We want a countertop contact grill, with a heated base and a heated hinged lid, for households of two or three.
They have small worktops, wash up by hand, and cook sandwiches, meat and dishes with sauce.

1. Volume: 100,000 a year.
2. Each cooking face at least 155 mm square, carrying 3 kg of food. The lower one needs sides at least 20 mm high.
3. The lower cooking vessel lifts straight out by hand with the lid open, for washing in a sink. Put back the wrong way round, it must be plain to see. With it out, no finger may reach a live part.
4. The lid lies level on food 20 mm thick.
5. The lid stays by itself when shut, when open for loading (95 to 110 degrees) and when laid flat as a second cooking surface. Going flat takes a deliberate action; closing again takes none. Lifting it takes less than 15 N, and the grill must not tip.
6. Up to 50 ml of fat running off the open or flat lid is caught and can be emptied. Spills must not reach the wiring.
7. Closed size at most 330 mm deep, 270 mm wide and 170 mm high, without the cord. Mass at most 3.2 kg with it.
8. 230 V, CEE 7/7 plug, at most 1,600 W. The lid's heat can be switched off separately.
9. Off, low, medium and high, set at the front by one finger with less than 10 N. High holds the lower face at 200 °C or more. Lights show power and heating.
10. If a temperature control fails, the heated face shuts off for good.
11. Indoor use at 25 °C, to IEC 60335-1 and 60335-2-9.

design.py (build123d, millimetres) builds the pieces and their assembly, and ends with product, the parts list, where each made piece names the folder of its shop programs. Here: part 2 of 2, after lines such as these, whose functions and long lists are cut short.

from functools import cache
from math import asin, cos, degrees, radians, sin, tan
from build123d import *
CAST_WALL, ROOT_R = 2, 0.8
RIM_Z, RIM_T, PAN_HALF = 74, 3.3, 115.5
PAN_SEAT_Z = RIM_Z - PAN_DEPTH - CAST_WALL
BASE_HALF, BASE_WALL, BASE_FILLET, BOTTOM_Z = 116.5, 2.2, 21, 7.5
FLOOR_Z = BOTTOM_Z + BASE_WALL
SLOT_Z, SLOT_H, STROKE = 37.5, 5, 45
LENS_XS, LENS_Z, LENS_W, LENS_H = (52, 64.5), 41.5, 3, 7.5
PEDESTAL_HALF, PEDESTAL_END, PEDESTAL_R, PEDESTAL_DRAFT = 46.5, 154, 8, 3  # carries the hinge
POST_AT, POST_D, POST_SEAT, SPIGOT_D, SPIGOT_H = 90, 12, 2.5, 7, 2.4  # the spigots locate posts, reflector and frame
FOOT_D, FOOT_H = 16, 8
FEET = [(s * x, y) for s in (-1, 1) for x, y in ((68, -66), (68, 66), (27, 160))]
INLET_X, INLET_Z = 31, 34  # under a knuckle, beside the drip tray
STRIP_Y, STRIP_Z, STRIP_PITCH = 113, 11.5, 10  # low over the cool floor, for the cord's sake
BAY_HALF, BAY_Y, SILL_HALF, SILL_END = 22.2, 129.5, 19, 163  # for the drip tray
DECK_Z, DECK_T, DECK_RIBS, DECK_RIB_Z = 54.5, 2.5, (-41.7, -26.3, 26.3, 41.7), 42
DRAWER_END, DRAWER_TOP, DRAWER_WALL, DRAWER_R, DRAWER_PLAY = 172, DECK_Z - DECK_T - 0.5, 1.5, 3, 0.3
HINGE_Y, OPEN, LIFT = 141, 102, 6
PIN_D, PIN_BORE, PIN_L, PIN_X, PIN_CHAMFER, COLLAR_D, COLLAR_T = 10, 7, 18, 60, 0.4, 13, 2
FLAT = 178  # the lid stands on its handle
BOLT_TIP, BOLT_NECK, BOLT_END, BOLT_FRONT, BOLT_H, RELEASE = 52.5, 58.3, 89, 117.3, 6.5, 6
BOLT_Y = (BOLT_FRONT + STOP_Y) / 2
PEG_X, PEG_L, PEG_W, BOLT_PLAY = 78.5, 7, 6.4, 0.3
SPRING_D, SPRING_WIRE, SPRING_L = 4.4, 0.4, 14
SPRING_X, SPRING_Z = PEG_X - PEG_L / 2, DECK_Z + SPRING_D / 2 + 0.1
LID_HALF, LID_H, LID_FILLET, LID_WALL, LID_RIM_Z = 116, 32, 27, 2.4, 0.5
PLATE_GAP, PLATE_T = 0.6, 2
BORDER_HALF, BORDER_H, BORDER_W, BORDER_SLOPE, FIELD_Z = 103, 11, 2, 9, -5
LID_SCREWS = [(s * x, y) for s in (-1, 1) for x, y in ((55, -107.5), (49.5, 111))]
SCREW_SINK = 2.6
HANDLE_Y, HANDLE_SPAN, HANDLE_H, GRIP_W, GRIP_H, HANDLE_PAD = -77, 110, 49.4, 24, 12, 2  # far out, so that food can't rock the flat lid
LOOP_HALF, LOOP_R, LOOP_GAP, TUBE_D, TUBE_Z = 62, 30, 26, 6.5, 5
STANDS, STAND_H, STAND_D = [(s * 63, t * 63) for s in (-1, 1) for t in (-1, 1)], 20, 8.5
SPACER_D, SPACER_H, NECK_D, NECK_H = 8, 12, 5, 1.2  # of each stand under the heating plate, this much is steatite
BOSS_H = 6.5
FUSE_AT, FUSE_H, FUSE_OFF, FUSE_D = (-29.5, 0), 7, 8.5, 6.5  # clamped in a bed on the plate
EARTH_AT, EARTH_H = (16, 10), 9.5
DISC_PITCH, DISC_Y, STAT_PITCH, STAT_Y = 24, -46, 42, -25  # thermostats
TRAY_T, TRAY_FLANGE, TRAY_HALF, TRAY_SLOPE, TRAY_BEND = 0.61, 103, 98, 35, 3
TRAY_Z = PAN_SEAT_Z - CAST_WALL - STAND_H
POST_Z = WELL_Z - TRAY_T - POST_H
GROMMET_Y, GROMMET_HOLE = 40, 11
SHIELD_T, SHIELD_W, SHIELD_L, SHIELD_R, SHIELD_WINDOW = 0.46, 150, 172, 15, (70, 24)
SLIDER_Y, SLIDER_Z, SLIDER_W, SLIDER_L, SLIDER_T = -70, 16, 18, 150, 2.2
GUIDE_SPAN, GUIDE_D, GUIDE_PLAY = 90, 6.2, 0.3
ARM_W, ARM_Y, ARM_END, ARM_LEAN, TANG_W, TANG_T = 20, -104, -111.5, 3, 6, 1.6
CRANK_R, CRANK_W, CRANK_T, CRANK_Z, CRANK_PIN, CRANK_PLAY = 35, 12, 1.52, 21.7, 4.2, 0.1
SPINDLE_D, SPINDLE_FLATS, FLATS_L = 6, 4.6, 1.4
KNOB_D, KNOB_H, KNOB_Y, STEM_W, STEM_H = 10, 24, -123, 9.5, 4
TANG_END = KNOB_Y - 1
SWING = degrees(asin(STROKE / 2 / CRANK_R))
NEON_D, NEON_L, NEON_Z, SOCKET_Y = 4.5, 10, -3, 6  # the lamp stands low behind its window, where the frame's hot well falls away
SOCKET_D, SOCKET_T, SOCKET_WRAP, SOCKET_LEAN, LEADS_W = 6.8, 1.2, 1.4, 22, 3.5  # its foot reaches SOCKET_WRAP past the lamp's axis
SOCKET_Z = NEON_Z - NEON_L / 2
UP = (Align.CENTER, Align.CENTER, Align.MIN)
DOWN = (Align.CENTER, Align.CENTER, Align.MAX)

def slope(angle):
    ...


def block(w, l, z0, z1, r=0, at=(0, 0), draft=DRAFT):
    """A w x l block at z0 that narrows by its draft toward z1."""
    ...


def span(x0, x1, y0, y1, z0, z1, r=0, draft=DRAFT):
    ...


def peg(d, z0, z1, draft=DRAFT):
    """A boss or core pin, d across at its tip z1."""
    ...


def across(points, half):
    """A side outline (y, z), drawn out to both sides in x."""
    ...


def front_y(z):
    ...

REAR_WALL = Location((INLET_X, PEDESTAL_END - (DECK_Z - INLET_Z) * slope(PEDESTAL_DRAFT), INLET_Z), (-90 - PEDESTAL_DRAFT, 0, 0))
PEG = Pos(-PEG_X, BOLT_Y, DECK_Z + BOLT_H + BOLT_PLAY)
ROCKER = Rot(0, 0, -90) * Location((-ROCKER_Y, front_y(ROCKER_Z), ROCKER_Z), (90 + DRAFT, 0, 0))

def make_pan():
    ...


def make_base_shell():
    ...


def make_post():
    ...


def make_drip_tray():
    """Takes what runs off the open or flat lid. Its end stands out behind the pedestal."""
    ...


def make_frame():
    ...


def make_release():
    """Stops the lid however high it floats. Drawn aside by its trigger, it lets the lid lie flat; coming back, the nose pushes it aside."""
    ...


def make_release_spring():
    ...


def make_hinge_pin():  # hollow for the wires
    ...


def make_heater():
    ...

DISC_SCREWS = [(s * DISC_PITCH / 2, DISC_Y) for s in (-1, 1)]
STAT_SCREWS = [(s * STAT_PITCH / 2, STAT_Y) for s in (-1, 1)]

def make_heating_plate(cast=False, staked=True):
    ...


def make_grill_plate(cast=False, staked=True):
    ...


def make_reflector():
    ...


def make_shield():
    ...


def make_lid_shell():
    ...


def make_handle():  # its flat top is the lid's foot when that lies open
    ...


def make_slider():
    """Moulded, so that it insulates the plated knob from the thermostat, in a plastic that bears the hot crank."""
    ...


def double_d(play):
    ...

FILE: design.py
def make_crank():
    with BuildPart() as crank:
        with BuildSketch():
            SlotCenterPoint((0, -CRANK_R / 2), (0, 0), CRANK_W)
            add(double_d(CRANK_PLAY), mode=Mode.SUBTRACT)
            with Locations((0, -CRANK_R)):
                Circle(CRANK_PIN / 2, mode=Mode.SUBTRACT)  # M3 self-clinching standoff
        extrude(amount=CRANK_T)
    return crank.part


def make_knob():
    """The stem points along +z; the bar lies along y."""
    with BuildPart() as knob:
        r, h = KNOB_D / 2, KNOB_H / 2
        with BuildSketch() as half:  # the ends are crowned for draft
            Polygon((0, -h - 0.3), (r, -h), (r, h), (0, h + 0.3), align=None)
            fillet(half.vertices().group_by(Axis.X)[-1], 0.8)
        revolve(axis=Axis.Y)
        add(block(STEM_W + 0.08, STEM_H, 0, KNOB_D, 1, draft=0.6))
        with GridLocations(0, KNOB_H / 2 + 1.6, 1, 2):  # cored from behind
            add(block(5.4, 6.4, KNOB_D / 2, -2), mode=Mode.SUBTRACT)
        seat = TANG_END - KNOB_Y  # a drafted socket that the tang's barbs bite into, and a straight seat for its end
        add(block(TANG_W + 0.2, TANG_T + 0.2, KNOB_D, seat + 3, draft=0.6), mode=Mode.SUBTRACT)
        add(block(TANG_W, TANG_T, seat + 3, seat, draft=0), mode=Mode.SUBTRACT)
    return knob.part


def lamp_socket():
    """The lamp's room. Its back is cut away at a slant, so that the lens keeps clear of the frame's hot well."""
    floor = SOCKET_Z - SOCKET_T
    back = [(SOCKET_Y + SOCKET_WRAP - (z - SOCKET_Z) * slope(SOCKET_LEAN), z) for z in (LENS_H, floor)]
    with BuildPart() as socket:
        add(across([*back, (2 * SOCKET_Y, floor), (2 * SOCKET_Y, LENS_H)], SOCKET_D))
        with Locations((0, SOCKET_Y)):
            add(peg(NEON_D + 0.3, LENS_H, SOCKET_Z, 0.7))
            add(span(-LEADS_W / 2, LEADS_W / 2, -LEADS_W / 2, LEADS_W, SOCKET_Z, floor, 1.5))  # for the leads
    return socket.part


def make_lens():
    with BuildPart() as lens:
        with BuildSketch(Plane.XZ.offset(0.5)):
            SlotOverall(LENS_H - 0.2, LENS_W - 0.2, rotation=90)
        extrude(amount=-SOCKET_Y)
        fillet(lens.edges().group_by(Axis.Y)[0], 1)
        with Locations((0, SOCKET_Y)):  # the lamp's socket
            add(peg(SOCKET_D, 0, SOCKET_Z - SOCKET_T))
        add(lamp_socket(), mode=Mode.SUBTRACT)
    return lens.part


# ---------------------------------------------------------------- bought parts

def pan_screw(d, length, head, high, tapping=False):
    with BuildPart() as screw:
        Cylinder(head / 2, high, align=UP)
        fillet(screw.edges().group_by(Axis.Z)[-1], 0.55 * high)
        Cylinder(d / 2, length, align=DOWN)
        chamfer(screw.edges().group_by(Axis.Z)[0], d * (0.38 if tapping else 0.12))
        with Locations((0, 0, high)), PolarLocations(0, 2, angular_range=180):
            Box(0.55 * head, 0.14 * head, 0.6 * high, align=DOWN, mode=Mode.SUBTRACT)
    return screw.part


def ring(outer, inner, h):
    with BuildPart() as part:
        Cylinder(outer / 2, h, align=UP)
        Hole(inner / 2)
    return part.part


def make_spacer():
    with BuildPart() as spacer:
        Cylinder(SPACER_D / 2, SPACER_H, align=UP)
        Cylinder(NECK_D / 2, NECK_H, align=DOWN)
        Hole(1.6)
    return spacer.part


def make_foot():
    with BuildPart() as foot:
        Cone(FOOT_D / 2 - 1.3, FOOT_D / 2, FOOT_H, align=DOWN)
    return foot.part


def make_heater_seals():
    with BuildPart() as seals:
        with Locations((0, LOOP_HALF, TUBE_Z)), GridLocations(2 * LOOP_GAP - 4, 0, 2, 1):
            Cylinder(TUBE_D / 2 - 0.3, 4, rotation=(0, 90, 0))
    return seals.part


def make_heater_tabs():
    with BuildPart() as tabs:
        with Locations((0, LOOP_HALF, TUBE_Z)), GridLocations(2 * LOOP_GAP - 18, 0, 2, 1):
            Box(10, 4.8, 0.8)  # 4.8 mm push-on tabs
    return tabs.part


def make_fuse():
    with BuildPart() as fuse:
        with Locations((0, FUSE_OFF, -FUSE_D / 2)):
            Cylinder(FUSE_D / 2, 18, rotation=(0, 90, 0))
            Cylinder(0.6, 26, rotation=(0, 90, 0))
    return fuse.part


def make_fuse_clip():
    with BuildPart() as clip:
        with BuildSketch(Plane.YZ):
            with Locations((FUSE_OFF, -FUSE_D / 2)):
                Circle(FUSE_D / 2 + 0.5)
                Circle(FUSE_D / 2, mode=Mode.SUBTRACT)
                Rectangle(FUSE_D, FUSE_D, align=Align.MIN, mode=Mode.INTERSECT)
            with Locations((FUSE_OFF, 0)):
                Rectangle(FUSE_OFF + 4, 0.5, align=(Align.MAX, Align.MIN))
        extrude(amount=4, both=True)
        Hole(1.7)
    return clip.part


def make_earth_terminal():
    with BuildPart() as lug:
        with BuildSketch():
            Circle(4)
            Rectangle(3.6, 13, align=(Align.CENTER, Align.MIN))
            Circle(2.15, mode=Mode.SUBTRACT)
        extrude(amount=0.8)
        with BuildSketch(Plane.XZ.offset(-7)), Locations((0, 1.9)):
            Circle(1.7)
            Circle(1, mode=Mode.SUBTRACT)
        extrude(amount=-6)
    return lug.part


def make_disc_body():
    with BuildPart() as body:
        Cylinder(8.1, 1.5, align=UP)
        Cylinder(7.5, 13, align=UP)
    return body.part


def make_disc_bracket():
    with BuildPart() as bracket:
        with BuildSketch():
            SlotOverall(DISC_PITCH + 8, 8)
            Circle(9.7)
            with GridLocations(DISC_PITCH, 0, 2, 1):
                Circle(1.7, mode=Mode.SUBTRACT)
        extrude(amount=0.9)
        Cylinder(8.9, 2.3, align=UP)
        add(make_disc_body(), mode=Mode.SUBTRACT)
    return bracket.part


def make_disc_tabs():
    with BuildPart() as tabs:
        with Locations((0, 0, 13)), GridLocations(0, 19, 1, 2):
            Box(6.3, 12, 0.8, align=UP)  # 6.3 mm push-on tabs, lying flat
    return tabs.part


STAT_H, SHOULDER = 16, PAN_SEAT_Z - CAST_WALL - CRANK_Z

def make_stat_body():
    with BuildPart() as body:
        Box(STAT_PITCH - 12, 16, STAT_H, align=UP)
        with BuildSketch(Plane.XY.offset(BOSS_H)):
            SlotCenterToCenter(STAT_PITCH, 9)
            with GridLocations(STAT_PITCH, 0, 2, 1):
                Circle(1.7, mode=Mode.SUBTRACT)
        extrude(amount=0.8)
        with Locations((0, 0, STAT_H)):
            Cylinder(SPINDLE_D / 2 + 1.05, 8, align=DOWN, mode=Mode.SUBTRACT)
    return body.part


def make_stat_tabs():
    with BuildPart() as tabs:
        with Locations((0, 12.5, 11)), GridLocations(18, 0, 2, 1):
            Box(6.3, 9, 0.8)  # 6.3 mm push-on tabs
    return tabs.part


def make_stat_spindle():
    with BuildPart() as spindle:
        with Locations((0, 0, SHOULDER)):
            Cylinder(SPINDLE_D / 2 + 1, SHOULDER - STAT_H + 8, align=DOWN)
        with BuildSketch(Plane.XY.offset(SHOULDER)):
            add(double_d(0))
        extrude(amount=FLATS_L)
        with Locations((0, 0, SHOULDER + FLATS_L)):
            Hole(1.5, 7)
    return spindle.part


def make_grommet():
    with BuildPart() as grommet:
        with Locations((0, 0, -2)):
            add(ring(GROMMET_HOLE + 3, 8, 4 + TRAY_T))
        add(ring(GROMMET_HOLE + 4, GROMMET_HOLE, TRAY_T), mode=Mode.SUBTRACT)
    return grommet.part


def make_neon():
    with BuildPart() as neon:
        Cylinder(NEON_D / 2, NEON_L)
        fillet(neon.edges().group_by(Axis.Z)[-1], 1)
        with Locations((0, 0, -NEON_L / 2)), GridLocations(2.4, 0, 2, 1):
            Cylinder(0.4, 2.5, align=DOWN)
    return neon.part


def make_strip_housing():
    with BuildPart() as housing:
        Box(3 * STRIP_PITCH - 1, 16.5, 13, align=UP)
        with Locations((0, 0, 13)):
            with GridLocations(STRIP_PITCH, 8.4, 3, 2):
                Hole(2.25, 6.6)
            with GridLocations(STRIP_PITCH, 0, 2, 1):
                CounterBoreHole(1.35, 2.5, 6.6)
        with Locations((0, 0, 3.4)), GridLocations(STRIP_PITCH, 0, 3, 1):
            Cylinder(2.2, 17, rotation=(90, 0, 0), mode=Mode.SUBTRACT)
    return housing.part


def make_strip_tubes():
    with BuildPart() as tubes:
        with Locations((0, 6.25, 3.4)), GridLocations(STRIP_PITCH, 0, 3, 1):
            add(ring(4.4, 2.8, 12.5), rotation=(90, 0, 0))
    return tubes.part


def make_bushing():
    with BuildPart() as bushing:
        Cylinder(5.9, 2.5, align=DOWN)
        with Locations((0, 0, -2.5)):
            Cone(5.1, 6.5, 7.1, align=DOWN)
        Box(14, 10.4, 20, mode=Mode.INTERSECT)
        Cylinder(7.5, 6.4, align=UP)
        Hole(3.4)
    return bushing.part


def make_rocker_housing():
    with BuildPart() as housing:
        Box(21, 15, 2, align=UP)
        Box(18.9, 12.7, 12.5, align=DOWN)
        with BuildSketch(Plane.XZ):  # snap wedges
            Polygon((9.4, -2.2), (10.15, -2.4), (9.4, -8), align=None)
            mirror(about=Plane.YZ)
        extrude(amount=2.9, both=True)
        with Locations((0, 0, 2)):
            Box(16.9, 11.3, 6.6, align=DOWN, mode=Mode.SUBTRACT)
        with Locations((0, 0, 1)):
            Cylinder(0.65, 12.2, rotation=(90, 0, 0), mode=Mode.SUBTRACT)
        with Locations((0, 0, -12.5)), GridLocations(7, 0, 3, 1):
            Box(0.8, 4.8, 7.5, align=DOWN)
    return housing.part


def make_rocker():
    with BuildPart() as rocker:
        with BuildSketch(Plane.XZ):
            Circle(8.3)
            Polygon((0, 1.3), (8.3, 2.8), (8.3, -2), (-8.3, -2), (-8.3, 2.8), align=None, mode=Mode.INTERSECT)
        extrude(amount=5.5, both=True)
        Cylinder(0.6, 12.1, rotation=(90, 0, 0))
    return rocker.part


def make_plug():  # CEE 7/7
    with BuildPart() as plug:
        with BuildSketch(Plane.XZ):
            Polygon((0, 0), (18.4, 0), (18.4, 17.5), (19.75, 17.5), (19.75, 21.5), (9, 38), (6.4, 38), (4.4, 62), (0, 62), align=None)
        revolve(axis=Axis.Z)
        with GridLocations(0, 40.4, 1, 2):
            Box(9, 10, 17.5, align=UP, mode=Mode.SUBTRACT)
        with GridLocations(36.8, 0, 2, 1):
            Box(5, 5.4, 17.5, align=UP, mode=Mode.SUBTRACT)
        with Locations((0, 10)):
            Cylinder(2.6, 16, align=UP, mode=Mode.SUBTRACT)
    return plug.part


def make_plug_contacts():
    with BuildPart() as contacts:
        with GridLocations(19, 0, 2, 1):
            Cylinder(2.4, 19, align=DOWN)
        fillet(contacts.edges().group_by(Axis.Z)[0], 1.7)
        with Locations((0, 0, 1)), GridLocations(0, 31.2, 1, 2):
            Box(5, 0.8, 16.5, align=UP)
    return contacts.part


# ---------------------------------------------------------------- places

LID = Pos(0, HINGE_Y, RIM_Z) * Rot(-OPEN, 0, 0) * Pos(0, -HINGE_Y, 0)
LOWER = Pos(0, 0, PAN_SEAT_Z - CAST_WALL) * Rot(0, 180, 0)  # back of the heating plate
UPPER = LID * Pos(0, 0, FIELD_Z + PLATE_T)  # back of the grill plate
BACKS = (LOWER, UPPER)
FUSE_SEAT = Pos(*FUSE_AT, FUSE_H) * Rot(0, 0, 90)
STAT = LOWER * Pos(0, STAT_Y)
SPINDLE = STAT * Rot(0, 0, SWING)
CRANK = SPINDLE * Pos(0, 0, SHOULDER)
DISC = UPPER * Pos(0, DISC_Y, BOSS_H)
LENSES = [Location((x, front_y(LENS_Z), LENS_Z)) for x in LENS_XS]
NEONS = [place * Pos(0, SOCKET_Y, NEON_Z) for place in LENSES]

STRIP = Pos(0, STRIP_Y, STRIP_Z)
POSTS = [Pos(s * POST_AT, t * POST_AT, POST_Z) for s in (-1, 1) for t in (-1, 1)]
GUIDES = [Pos(s * GUIDE_SPAN / 2, SLIDER_Y, SLIDER_Z + SLIDER_T + GUIDE_PLAY) for s in (-1, 1)]
SPRING = Location((-SPRING_X, BOLT_Y, SPRING_Z), (0, 90, 0))
PLUG = Location((-88, 215, 19.75), (0, 90, 0))
SLEEVES = [Location((s * (PIN_X + 1), HINGE_Y, RIM_Z), (0, -s * 90, 0)) for s in (-1, 1)]
FLIP = Rot(180, 0, 0)

if __name__ == "__main__":
    m3, m4 = pan_screw(3, 6, 5.6, 2.4), pan_screw(4, 8, 8, 3.1)
    st22, st29, st35 = pan_screw(2.2, 13, 4.2, 1.8, True), pan_screw(2.9, 9.5, 5.5, 2.4, True), pan_screw(3.5, 13, 6.6, 2.9, True)
    long_m3, long_st35 = pan_screw(3, 20, 5.6, 2.4), pan_screw(3.5, 32, 6.6, 2.9, True)
    pin, lens, neon, foot, post, spacer = make_hinge_pin(), make_lens(), make_neon(), make_foot(), make_post(), make_spacer()
    assembly = Compound(children=[
        Location() * make_base_shell(),  # Base shell-1
        Location() * make_frame(),  # Top frame-1
        Location() * make_pan(),  # Pan-1
        Location() * make_drip_tray(),  # Drip tray-1
        Location() * make_reflector(),  # Reflector-1
        *[place * post for place in POSTS],  # Insulating post
        LOWER * make_heating_plate(),  # Heating plate-1
        *[LOWER * Pos(x, y, STAND_H - SPACER_H) * spacer for x, y in STANDS],  # Ceramic spacer
        LID * make_grill_plate(),  # Grill plate-1
        LID * make_lid_shell(),  # Lid shell-1
        LID * Pos(0, HANDLE_Y, LID_H) * make_handle(),  # Handle-1
        UPPER * Pos(0, 0, STAND_H) * make_shield(),  # Heat shield-1
        *[Location((s * PIN_X, HINGE_Y, RIM_Z), (0, s * 90, 0)) * pin for s in (-1, 1)],  # Hinge pin
        *[place * ring(PIN_BORE, PIN_BORE - 0.8, PIN_L + 2) for place in SLEEVES],  # Wire sleeve
        Location() * make_release(),  # Lid release-1
        SPRING * make_release_spring(),  # Release spring-1
        PEG * Pos(0, 0, 0.8) * st29,  # Release screw-1
        *[place * ring(9, 3.2, 0.8) for place in (*GUIDES, PEG, CRANK * Pos(0, 0, CRANK_T))],  # Washer
        Pos(-STROKE / 2, 0) * make_slider(),  # Slider-1
        Location((-STROKE / 2, KNOB_Y, SLOT_Z), (-90, 0, 0)) * make_knob(),  # Knob-1
        CRANK * make_crank(),  # Crank-1
        CRANK * Pos(0, -CRANK_R) * ring(CRANK_PIN, 3, 8),  # Crank pin-1
        CRANK * Pos(0, 0, CRANK_T + 0.8) * ring(6.2, 3.1, 0.8),  # Crank washer-1
        CRANK * Pos(0, 0, CRANK_T + 1.6) * m3,  # Crank screw-1
        *[place * lens for place in LENSES],  # Lens
        *[place * neon for place in NEONS],  # Neon lamp
        *[back * make_heater() for back in BACKS],  # Heater
        *[back * make_heater_seals() for back in BACKS],  # Heater seals
        *[back * make_heater_tabs() for back in BACKS],  # Heater tabs
        LOWER * FUSE_SEAT * make_fuse(),  # Thermal fuse-1
        LOWER * FUSE_SEAT * make_fuse_clip(),  # Fuse clip-1
        UPPER * FUSE_SEAT * make_fuse(),  # Lid thermal fuse-1
        UPPER * FUSE_SEAT * make_fuse_clip(),  # Lid fuse clip-1
        *[back * FUSE_SEAT * Pos(0, 0, 0.5) * m3 for back in BACKS],  # Fuse screw
        *[back * Pos(*EARTH_AT, EARTH_H) * make_earth_terminal() for back in BACKS],  # Earth terminal
        *[back * Pos(*EARTH_AT, EARTH_H + 0.8) * ring(7.6, 4.1, 0.9) for back in BACKS],  # Lock washer
        *[back * Pos(*EARTH_AT, EARTH_H + 1.7) * m4 for back in BACKS],  # Earth screw
        STAT * make_stat_body(),  # Thermostat body-1
        STAT * make_stat_tabs(),  # Thermostat tabs-1
        SPINDLE * make_stat_spindle(),  # Thermostat spindle-1
        DISC * make_disc_body(),  # Lid thermostat body-1
        DISC * make_disc_bracket(),  # Lid thermostat bracket-1
        DISC * make_disc_tabs(),  # Lid thermostat tabs-1
        *[LOWER * Pos(x, y, BOSS_H + 0.8) * m3 for x, y in STAT_SCREWS],  # Thermostat screw
        *[UPPER * Pos(x, y, BOSS_H + 0.9) * m3 for x, y in DISC_SCREWS],  # Thermostat screw
        *[LOWER * Pos(x, y, STAND_H + TRAY_T) * ring(6.2, 3.1, 0.8) for x, y in STANDS],  # Spacer washer
        *[LOWER * Pos(x, y, STAND_H + TRAY_T + 0.8) * long_m3 for x, y in STANDS],  # Reflector screw
        *[UPPER * Pos(x, y, STAND_H + SHIELD_T) * m3 for x, y in STANDS],  # Shield screw
        Pos(0, GROMMET_Y, TRAY_Z - TRAY_T) * make_grommet(),  # Grommet-1
        *[LID * Pos(x, y, SCREW_SINK) * FLIP * st29 for x, y in LID_SCREWS],  # Plate screw
        *[LID * Pos(s * HANDLE_SPAN / 2, HANDLE_Y, LID_H - LID_WALL - HANDLE_PAD) * FLIP * st35 for s in (-1, 1)],  # Handle screw
        *[place * Pos(0, 0, -POST_SEAT) * FLIP * long_st35 for place in POSTS],  # Base screw
        *[place * Pos(0, 0, 0.8) * st29 for place in GUIDES],  # Guide screw
        STRIP * make_strip_housing(),  # Terminal strip-1
        STRIP * make_strip_tubes(),  # Terminal strip tubes-1
        *[STRIP * Pos(s * STRIP_PITCH / 2, 0, 6.4) * st22 for s in (-1, 1)],  # Strip screw
        REAR_WALL * make_bushing(),  # Strain relief-1
        ROCKER * make_rocker_housing(),  # Lid heater switch-1
        ROCKER * Location((0, 0, 1), (0, 10, 0)) * make_rocker(),  # Switch rocker-1
        PLUG * make_plug(),  # Plug-1
        PLUG * make_plug_contacts(),  # Plug contacts-1
        *[Pos(x, y, FOOT_H) * foot for x, y in FEET],  # Foot
    ])

    def made(folder, material, finish, **more):
        return {"folder": folder, "material": material, "finish": finish, **more}

    def bought(name, material, finish, grams, **more):
        return {"bought": name, "material": material, "finish": finish, "grams": grams, **more}

    def copies(name, first, last=None):
        return [f"{name}-{k}" for k in range(first, (last or first) + 1)]

    def put(names, way, travel=40):
        return {"put": names, "from": list(way), "travel": travel}

    def on(place, *points):
        body = "lid" if place.position.Z > RIM_Z - 1 else "base"
        return [(body, (place * Pos(*p)).position) for p in points]

    def wire(colour, points, d=2.2):
        """A cord, or a glass-braided core for 250 C; its sleeved crimp terminals and splices are left out"""
        at = [points[0][1], *[p for _, p in points], points[-1][1]]
        ways = [((c - b).normalized() if c != b else Vector()) + ((b - a).normalized() if a != b else Vector()) for a, b, c in zip(at, at[1:], at[2:])]
        return {"d": d, "finish": f"{colour} rubber", "through": [[body, list(p), list(way.normalized())] for (body, p), way in zip(points, ways)]}

    def base(*points):
        return on(Location(), *points)

    def pole(k, side):
        """From a pole of the terminal strip outward: live, earth, neutral are -1, 0, 1."""
        return on(STRIP, (k * STRIP_PITCH, side * 5, 3.4), (k * STRIP_PITCH, side * 12, 3.4))

    def grommet(x, y):
        """Up through the reflector."""
        return base((3 * x, GROMMET_Y + 14, 14 + y), (x, GROMMET_Y + y, TRAY_Z - 4), (x, GROMMET_Y + y, TRAY_Z + 3))

    def hinge(s, k):
        """Up a knuckle and through its pin into the lid."""
        return (base((s * 34 + k, HINGE_Y - 8, DECK_Z - 8), (s * 32 + k, HINGE_Y - 1, RIM_Z - 9), (s * 38, HINGE_Y, RIM_Z + k))
                + base(*[(s * x, HINGE_Y, RIM_Z + k) for x in (PIN_X - PIN_L, PIN_X)]) + on(LID, (s * 65, HINGE_Y - 5, 3 + k), (s * 64 + k, HINGE_Y - 14, 7), (s * 63 + k, 100, 9), (s * 40, 86 + k, 11)))

    def lamp(k, lead, *start):
        """Along the right wall, outside the fence and the post."""
        route = [(40, 80, 14), (84, 60, 15), (104, 0, 22), (105, -60, 23), (104, -86, 23), (94, -100, 23), (76, -106, 22)]
        return wire("white", [*start, *base(*[(x + 2 * k, y, z + lead) for x, y, z in route]),
                              *on(NEONS[k], (1.2 * lead, 1, -16), (1.2 * lead, 0, -7.5))], 1.2)

    def fuse(back, s):
        return on(back * FUSE_SEAT, (s * 12.5, FUSE_OFF, -FUSE_D / 2), (s * 17, FUSE_OFF, -FUSE_D / 2))

    def heater(back, s):
        return on(back, (s * 8, LOOP_HALF - 3, TUBE_Z + 2), (s * 13, LOOP_HALF, TUBE_Z))

    def earth(back):
        return on(back * Pos(*EARTH_AT, EARTH_H), (-2, 19, 3), (0, 12.5, 1.9))

    def rocker(k):
        """From the switch toward the rear, inside the drain: lamp, supply, load are -1, 0, 1."""
        return on(ROCKER, (7 * k, 0, -19.5), (7 * k, -2, -27)) + base((3 * k - 68, -30, 14), (3 * k - 62, 10, 14))

    def stat(s):
        return on(STAT, (s * 9, 16.5, 11), (s * 9, 24, 11))

    def disc(s):
        return on(DISC, (0, s * 15, 13.4), (0, s * 24, 13), (-6, s * 30, 9))

    cord_end = on(REAR_WALL, (0, 0, -11))
    cables = [
        wire("black", [*on(PLUG, (0, 0, 61), (0, 0, 72)), *base((INLET_X - 4, 205, 24)), *on(REAR_WALL, (0, 0, 12), (0, 0, 0)), *cord_end], 6.8),  # 1.5 m, drawn short
        *[wire(colour, [*cord_end, *base(*[(x, y, STRIP_Z + 9 - 2.5 * k) for x, y in ((30, 130), (22, 124), (k * STRIP_PITCH + 6, 124))]), *pole(k, 1)[::-1]])  # round the bay
          for k, colour in ((-1, "brown"), (0, "green"), (1, "blue"))],
        wire("brown", [*pole(-1, -1), *base((-7, 88, 15)), *grommet(-1.6, 1.6), *on(LOWER, (5, 24, 15)), *stat(1)[::-1]]),
        wire("brown", [*stat(-1), *on(LOWER, (-22, -10, 14), (-33, -22, 9)), *fuse(LOWER, -1)[::-1]]),
        wire("blue", [*pole(1, -1), *base((7, 88, 15)), *grommet(1.6, 1.6), *heater(LOWER, 1)]),
        wire("green", [*pole(0, -1), *base((0, 88, 13)), *grommet(-1.6, -1.6), *earth(LOWER)]),
        wire("red", [*rocker(0), *base((-20, 52, 13)), *grommet(1.6, -1.6), *on(LOWER, (-4, 24, 15)), *stat(-1)[::-1]]),
        wire("blue", [*rocker(-1), *base((-30, 84, 14)), *pole(1, -1)[::-1]]),  # the switch's lamp
        wire("red", [*rocker(1), *base((-38, 92, 15), (-32, 118, 26)), *hinge(-1, 0), *on(UPPER, (-8, 70, 14), (-4, 10, 14)), *disc(1)[::-1]]),
        wire("red", [*disc(-1), *on(UPPER, (-22, -64, 14), (-36, -34, 9)), *fuse(UPPER, -1)[::-1]]),
        *[wire("brown", [*fuse(back, 1), *on(back, (-28, 34, 9), (-9, 48, 10)), *heater(back, -1)]) for back in BACKS],
        wire("blue", [*pole(1, -1), *base((26, 110, 26)), *hinge(1, 1.2), *on(UPPER, (10, 74, 12)), *heater(UPPER, 1)]),
        wire("green", [*pole(0, -1), *base((24, 105, 25)), *hinge(1, -1.2), *on(UPPER, (24, 66, 15)), *earth(UPPER)]),
        lamp(0, -1, *pole(-1, -1)), lamp(0, 1, *pole(1, -1)),  # power
        lamp(1, -1, *rocker(0), *base((-10, 70, 12))), lamp(1, 1, *pole(1, -1)),  # heat
    ]

    X, Y, Z = Vector(1, 0, 0), Vector(0, 1, 0), Vector(0, 0, 1)
    OUT = Y * sin(radians(OPEN)) + Z * cos(radians(OPEN))  # out of the lid's top
    ALONG = OUT.cross(-X)  # from the hinge to the lid's far edge
    REAR = Y * cos(radians(PEDESTAL_DRAFT)) - Z * sin(radians(PEDESTAL_DRAFT))

    def wired_plate(k, plate, way, cut_out, thermostat):
        return [{"put": [plate]},
                put([f"Heater-{k}", f"Heater seals-{k}", f"Heater tabs-{k}"], way),
                put(cut_out, way), put(thermostat, way),
                put([f"Earth terminal-{k}"], way), put([f"Lock washer-{k}"], way),
                put([f"Earth screw-{k}", f"Fuse screw-{k}", *copies("Thermostat screw", 2 * k - 1, 2 * k)], way)]

    HEATER = "tubular heating element 230 V 700 W, 6.5 mm, square loop 124 x 124"
    FUSE = "ceramic thermal fuse 280 C, holding 250 C, 10 A 250 V, sleeved, with fixing clip"
    ADJUSTABLE = "adjustable bimetal thermostat, 10 A 250 V, spindle 90 deg with friction brake, off and 100 to 220 C over the middle 80 deg"
    LIMITER = "ceramic disc thermostat 200 C, normally closed, 10 A 250 V, flat tabs"
    TERMINALS = "steatite terminal block, 3 poles, pitch 10, 2.5 mm2, 450 V, 24 A, T200"
    SWITCH = "snap-in rocker switch with neon lamp, 6 A 250 V, 1-pole, T150, cut-out 19.2 x 13"
    CORD = "moulded mains plug CEE 7/7, 10 A, on 1.5 m of rubber cord H05BB-F for 90 C, 3 x 0.75 mm2"
    RED, NONSTICK, GALVANISED = "#9c1f25 paint", "#25292b paint", "galvanised steel DX51D"
    A2 = {"material": "stainless steel 304", "finish": "stainless steel"}
    LID_THERMOSTAT = ["Lid thermostat body-1", "Lid thermostat bracket-1", "Lid thermostat tabs-1"]
    LID_CUT_OUT = ["Lid thermal fuse-1", "Lid fuse clip-1"]

    product = {
        "name": "Contact grill",
        "yearly": 100000,
        "pieces": {
            "Base shell": made("base_shell", "PPS-GF40", RED),
            "Top frame": made("top_frame", "bakelite", "black plastic"),
            "Insulating post": made("insulating_post", "bakelite", "black plastic"),
            "Drip tray": made("drip_tray", "bakelite", "black plastic"),
            "Pan": made("pan", "aluminium A380", NONSTICK),
            "Grill plate": made("grill_plate", "aluminium A380", NONSTICK, set=True),
            "Heating plate": made("heating_plate", "aluminium A380", "aluminium", set=True),  # its skirt keeps it flat while it is staked on a flat anvil
            "Lid shell": made("lid_shell", "bakelite", RED),
            "Handle": made("handle", "bakelite", "#b5834f plastic"),
            "Reflector": made("reflector", GALVANISED, "zinc steel"),
            "Heat shield": made("heat_shield", GALVANISED, "zinc steel"),
            "Hinge pin": made("hinge_pin", "cold-heading steel C10C", "nickel"),
            "Lid release": made("lid_release", "bakelite", "black plastic"),
            "Release spring": made("release_spring", "stainless steel 304", "stainless steel"),
            "Slider": made("slider", "PPS-GF40", "black plastic"),
            "Crank": made("crank", GALVANISED, "zinc steel"),
            "Knob": made("knob", "ABS", "gold"),
            "Lens": made("lens", "PC V0", "opal white plastic"),
            "Heater": bought(HEATER, "stainless steel 321", "stainless steel", 58),
            "Heater seals": bought(HEATER, "ceramic", "white ceramic", 0.6),
            "Heater tabs": bought(HEATER, "nickel-plated steel", "nickel", 0.8),
            "Thermal fuse": bought(FUSE, "glass fibre and tinned copper", "white", 1.5),
            "Fuse clip": bought(FUSE, "stainless steel", "stainless steel", 0.6),
            "Lid thermal fuse": bought(FUSE, "glass fibre and tinned copper", "white", 1.5),
            "Lid fuse clip": bought(FUSE, "stainless steel", "stainless steel", 0.6),
            "Thermostat body": bought(ADJUSTABLE, "steel and steatite ceramic", "zinc steel", 18),
            "Thermostat tabs": bought(ADJUSTABLE, "nickel-plated steel", "nickel", 0.8),
            "Thermostat spindle": bought(ADJUSTABLE, "zinc steel", "zinc steel", 5, threads=[
                {"male": False, "d": 3, "pitch": 0.5, "from": [0, 0, SHOULDER + FLATS_L], "to": [0, 0, SHOULDER + FLATS_L - 7]}]),
            "Lid thermostat body": bought(LIMITER, "steatite ceramic", "white ceramic", 5),
            "Lid thermostat bracket": bought(LIMITER, "stainless steel", "stainless steel", 1.5),
            "Lid thermostat tabs": bought(LIMITER, "nickel-plated steel", "nickel", 0.7),
            "Neon lamp": bought("neon indicator lamp 230 V 0.2 W with resistor, sleeved", "glass", "clear", 0.6),
            "Earth terminal": bought("bare ring terminal 1 mm2, M4", "nickel-plated steel", "nickel", 0.7),
            "Lock washer": bought("spring lock washer M4, DIN 127 B, 4.1 x 7.6 x 0.9, A2 stainless", "stainless steel 304", "stainless steel", 0.2),
            "Terminal strip": bought(TERMINALS, "steatite ceramic", "white ceramic", 11.5),
            "Terminal strip tubes": bought(TERMINALS, "brass", "brass", 2.9),
            "Lid heater switch": bought(SWITCH, "pa66-gf30", "black plastic", 3.2),
            "Switch rocker": bought(SWITCH, "pc", "red plastic", 1.1),
            "Strain relief": bought("snap-in strain relief bushing for 6.8 mm cord, hole 12 x 10.8", "pa6", "black plastic", 1.4),

            "Plug": bought(CORD, "pvc", "black plastic", 133),
            "Plug contacts": bought(CORD, "brass, nickel plated", "nickel", 7),
            "Grommet": bought("silicone grommet, hole 11, bore 8", "silicone", "white rubber", 0.5),
            "Wire sleeve": bought("silicone glass-fibre sleeve, 6.2 x 0.4", "silicone", "white rubber", 0.2),
            "Foot": {"bought": "FOOT 16x8"},
            "Crank pin": {"bought": "STANDOFF M3x8"},
            "Washer": bought("large or penny washer ISO7093 M3, 9 x 0.8, zinc steel", "mild steel", "zinc steel", 0.35),
            "Crank washer": bought("spring lock washer M3, DIN 127 B, 3.1 x 6.2 x 0.8", "spring steel", "zinc steel", 0.1),
            "Ceramic spacer": bought("steatite spacer with neck, M3, 8 x 12, neck 5 x 1.2, bore 3.2", "steatite ceramic", "white ceramic", 1.4),
            # Keeps the spacer clamped and the reflector earthed as the screw grows with the heat
            "Spacer washer": bought("spring lock washer M3, DIN 127 B, 3.1 x 6.2 x 0.8, A2 stainless", "stainless steel 304", "stainless steel", 0.1),
            "Reflector screw": {"bought": "ISO7045 M3x20", **A2},  # stainless, to carry little heat
            "Earth screw": {"bought": "ISO7045 M4x8"},
            **{f"{name} screw": {"bought": "ISO7045 M3x6"} for name in ("Crank", "Fuse", "Thermostat", "Shield")},
            # The screws in phenolic and PPS have a cutting point
            "Base screw": {"bought": "TAPPING 3.5x32", **A2},  # stainless, to carry little heat
            "Handle screw": {"bought": "TAPPING 3.5x13"},
            "Plate screw": {"bought": "TAPPING 2.9x9.5", "finish": "blackened steel"},
            **{f"{name} screw": {"bought": "TAPPING 2.9x9.5"} for name in ("Guide", "Release")},
            "Strip screw": {"bought": "TAPPING 2.2x13"},
        },
        "bodies": {
            "base": ["Base shell-1"],
            "lid": ["Grill plate-1", "Lid shell-1", "Handle-1", "Heat shield-1", *LID_THERMOSTAT, *LID_CUT_OUT,
                    *[f"{name}-2" for name in ("Heater", "Heater seals", "Heater tabs", "Fuse screw", "Earth terminal", "Lock washer", "Earth screw")],
                    *copies("Thermostat screw", 3, 4), *copies("Shield screw", 1, 4), *copies("Plate screw", 1, 4), *copies("Handle screw", 1, 2)],
            "pins": [*copies("Hinge pin", 1, 2), *copies("Wire sleeve", 1, 2)],
            "release": ["Lid release-1"],
            "pan": ["Pan-1"],
            "tray": ["Drip tray-1"],
            "slider": ["Slider-1", "Knob-1"],
            "spindle": ["Thermostat spindle-1", "Crank-1", "Crank pin-1", "Washer-4", "Crank washer-1", "Crank screw-1"],
            "rocker": ["Switch rocker-1"],
        },
        "joins": [
            ["Heating plate-1", "Heater-1", "stake"], ["Grill plate-1", "Heater-2", "stake"],
            ["Knob-1", "Slider-1", "press"],  # on the tang's barbs
            ["Crank pin-1", "Crank-1", "press"],  # clinched: its hexagon head sinks in and the sheet flows into its groove
            *[[f"Lens-{k}", other, "glue"] for k in (1, 2) for other in ("Base shell-1", f"Neon lamp-{k}")],  # silicone
            *[[name, "Base shell-1", "snap"] for name in ("Strain relief-1", "Lid heater switch-1")],
            ["Grommet-1", "Reflector-1", "snap"],
            *[[f"Wire sleeve-{k}", f"Hinge pin-{k}", "press"] for k in (1, 2)],  # only pushed in, and kept by the bends of its wires
            *[[name, "Base shell-1", "glue"] for name in copies("Foot", 1, len(FEET))],  # self-adhesive
        ],

        "joints": [
            {"name": "lift", "type": "slide", "on": "base", "moves": "pins", "at": [0, HINGE_Y, RIM_Z], "axis": [0, 0, 1], "range": [0, LIFT], "holds_by": "hand"},
            {"name": "release", "type": "slide", "on": "base", "moves": "release", "at": [-PEG_X, BOLT_Y, SPRING_Z], "axis": [-1, 0, 0], "range": [0, RELEASE]},
            # The lid swings freely from the pan's rim to the release at 0; with that drawn aside, on until it stands on its handle
            {"name": "lid", "type": "hinge", "on": "pins", "moves": "lid", "at": [0, HINGE_Y, RIM_Z], "axis": [-1, 0, 0],
             "range": [-OPEN, FLAT - OPEN], "after": {"release": RELEASE}, "holds_by": ["Grill plate-1", "Lid release-1"]},
            {"name": "pan", "type": "slide", "on": "base", "moves": "pan", "at": [0, 0, PAN_SEAT_Z], "axis": [0, 0, 1], "range": [0, 60], "comes_out": True, "holds_by": "hand"},
            {"name": "tray", "type": "slide", "on": "base", "moves": "tray", "at": [0, BAY_Y, FLOOR_Z], "axis": [0, 1, 0], "range": [0, PEDESTAL_END - BAY_Y - DRAWER_R - 1], "comes_out": True},
            {"name": "slider", "type": "slide", "on": "base", "moves": "slider", "at": [0, SLIDER_Y, SLIDER_Z], "axis": [1, 0, 0], "range": [0, STROKE]},
            {"name": "spindle", "type": "hinge", "on": "base", "moves": "spindle", "at": [0, STAT_Y, CRANK_Z], "axis": [0, 0, 1], "range": [0, 2 * SWING],
             "holds_by": ["Thermostat spindle-1", "Thermostat body-1"]},
            {"name": "rocker", "type": "hinge", "on": "base", "moves": "rocker", "at": list((ROCKER * Pos(0, 0, 1)).position), "axis": list(Plane(ROCKER).y_dir * -1), "range": [0, 20],
             "holds_by": ["Switch rocker-1", "Lid heater switch-1"]},
        ],
        "stops": [{"joint": "slider", "at": at, "between": ["Knob-1", "Base shell-1"]} for at in (0, STROKE)]
        + [{"joint": "release", "at": at, "between": ["Lid release-1", "Top frame-1"]} for at in (0, RELEASE)]
        + [{"joint": "lid", "at": -OPEN, "between": ["Grill plate-1", "Pan-1"]}],
        "springs": [{"copy": "Release spring-1", "from": ["base", list(SPRING.position)], "to": ["release", list(SPRING.position + X * SPRING_L)]}],
        "loops": [{"between": ["slider", "spindle"], "type": "slot", "along": [0, 1, 0], "at": list((CRANK * Pos(0, -CRANK_R, 4)).position), "axis": [0, 0, 1]}],
        "cables": cables,
        "order": [
            {"put": ["Base shell-1"]},
            put(copies("Foot", 1, len(FEET)), -Z),
            *[step for k in (1, 2) for step in (
                {"group": f"lamp {k}", "steps": [{"put": [f"Lens-{k}"]}, put([f"Neon lamp-{k}"], Z)]},
                {"put": [f"@lamp {k}"], "path": [[0, 15, 0], [0, 0, 60]]})],
            {"put": ["Slider-1"], "turn": {"at": [0, -BASE_HALF, SLIDER_Z], "axis": [1, 0, 0], "angle": 2.5}, "path": [[0, 0, 1.2], [0, 25, 0], [0, 0, 70]]},
            put(copies("Washer", 1, 2), Z, 60), put(copies("Guide screw", 1, 2), Z, 60),
            put(["Terminal strip-1", "Terminal strip tubes-1"], Z, 60), put(copies("Strip screw", 1, 2), Z, 60),
            put(["Lid heater switch-1", "Switch rocker-1"], Plane(ROCKER).z_dir), put(["Strain relief-1"], REAR), put(["Plug-1", "Plug contacts-1"], Y),
            put(copies("Insulating post", 1, 4), Z, 60),
            {"group": "heating unit", "steps": [
                *wired_plate(1, "Heating plate-1", -Z, ["Thermal fuse-1", "Fuse clip-1"], ["Thermostat body-1", "Thermostat tabs-1", "Thermostat spindle-1"]),
                {"group": "tray", "steps": [{"put": ["Reflector-1"]}, put(["Grommet-1"], -Z)]},
                put(copies("Ceramic spacer", 1, 4), -Z), put(["@tray"], -Z), put(copies("Spacer washer", 1, 4), -Z), put(copies("Reflector screw", 1, 4), -Z),
                {"group": "crank", "steps": [{"put": ["Crank-1"]}, put(["Crank pin-1"], Z)]},
                put(["@crank"], -Z), put(["Washer-4"], -Z), put(["Crank washer-1"], -Z), put(["Crank screw-1"], -Z)]},
            put(["@heating unit"], Z, 80),  # slider and spindle are both at their off stops
            {"group": "top", "steps": [  # its wires are threaded through pins and knuckles, and connected before it is lowered
                {"put": ["Top frame-1"]},
                {"group": "bolt", "steps": [{"put": ["Lid release-1"]}, put(["Release spring-1"], -Z)]},
                put(["@bolt"], Z), put(["Washer-3"], Z), put(["Release screw-1"], Z),
                {"group": "grill unit", "steps": [
                    *wired_plate(2, "Grill plate-1", OUT, LID_CUT_OUT, LID_THERMOSTAT), put(["Heat shield-1"], OUT), put(copies("Shield screw", 1, 4), OUT)]},
                put(["@grill unit"], ALONG, 60),
                *[step for k, s in ((1, -1), (2, 1)) for step in (
                    {"group": f"pin {k}", "steps": [{"put": [f"Hinge pin-{k}"]}, put([f"Wire sleeve-{k}"], X * s)]},
                    {"put": [f"@pin {k}"], "path": [list(X * 7 * s), list(OUT * 40)]})],
                {"group": "cover", "steps": [{"put": ["Lid shell-1"]}, put(["Handle-1"], OUT), put(copies("Handle screw", 1, 2), -OUT)]},
                put(["@cover"], OUT, 60), put(copies("Plate screw", 1, 4), -OUT)]},
            put(["@top"], Z, 60), put(copies("Base screw", 1, 4), -Z),
            put(["Knob-1"], -Y),  # the frame now backs the slider's arm
            put(["Pan-1"], Z, 60), put(["Drip tray-1"], Y),
        ],
        "show": [
            {"move": {"pan": 35}, "seconds": 0.5}, {"move": {"pan": 0}, "seconds": 0.5},
            {"move": {"rocker": 20}, "seconds": 0.2}, {"move": {"slider": STROKE}, "seconds": 0.7}, {"light": True, "seconds": 0.3},
            {"move": {"lid": -OPEN}, "seconds": 1.1}, {"move": {"lift": LIFT}, "seconds": 0.3}, {"move": {"lift": 0}, "seconds": 0.3}, {"move": {"lid": 0}, "seconds": 1.1},
            {"move": {"release": RELEASE}, "seconds": 0.3}, {"move": {"lid": FLAT - OPEN}, "seconds": 1}, {"move": {"release": 0}, "seconds": 0.2},
            {"move": {"lid": (FLAT - OPEN) / 2, "release": RELEASE}, "seconds": 0.4}, {"move": {"lid": 0}, "seconds": 0.4}, {"move": {"release": 0}, "seconds": 0.1},  # the nose pushes it aside
        ],
        "carries": [{"on": ["Pan-1"], "newtons": 30}],  # food
        "spec": {"volts": 230, "watts": 1400, "grams": 2900, "size": [244, None, None],
                 "hot": {"Heater-1": 300, "Heater-2": 300},  # the heaters' sheaths
                 "work": [{"drive": "slider", "by": "finger", "out": "spindle", "travel": 80, "newtons": 50}]},
    }
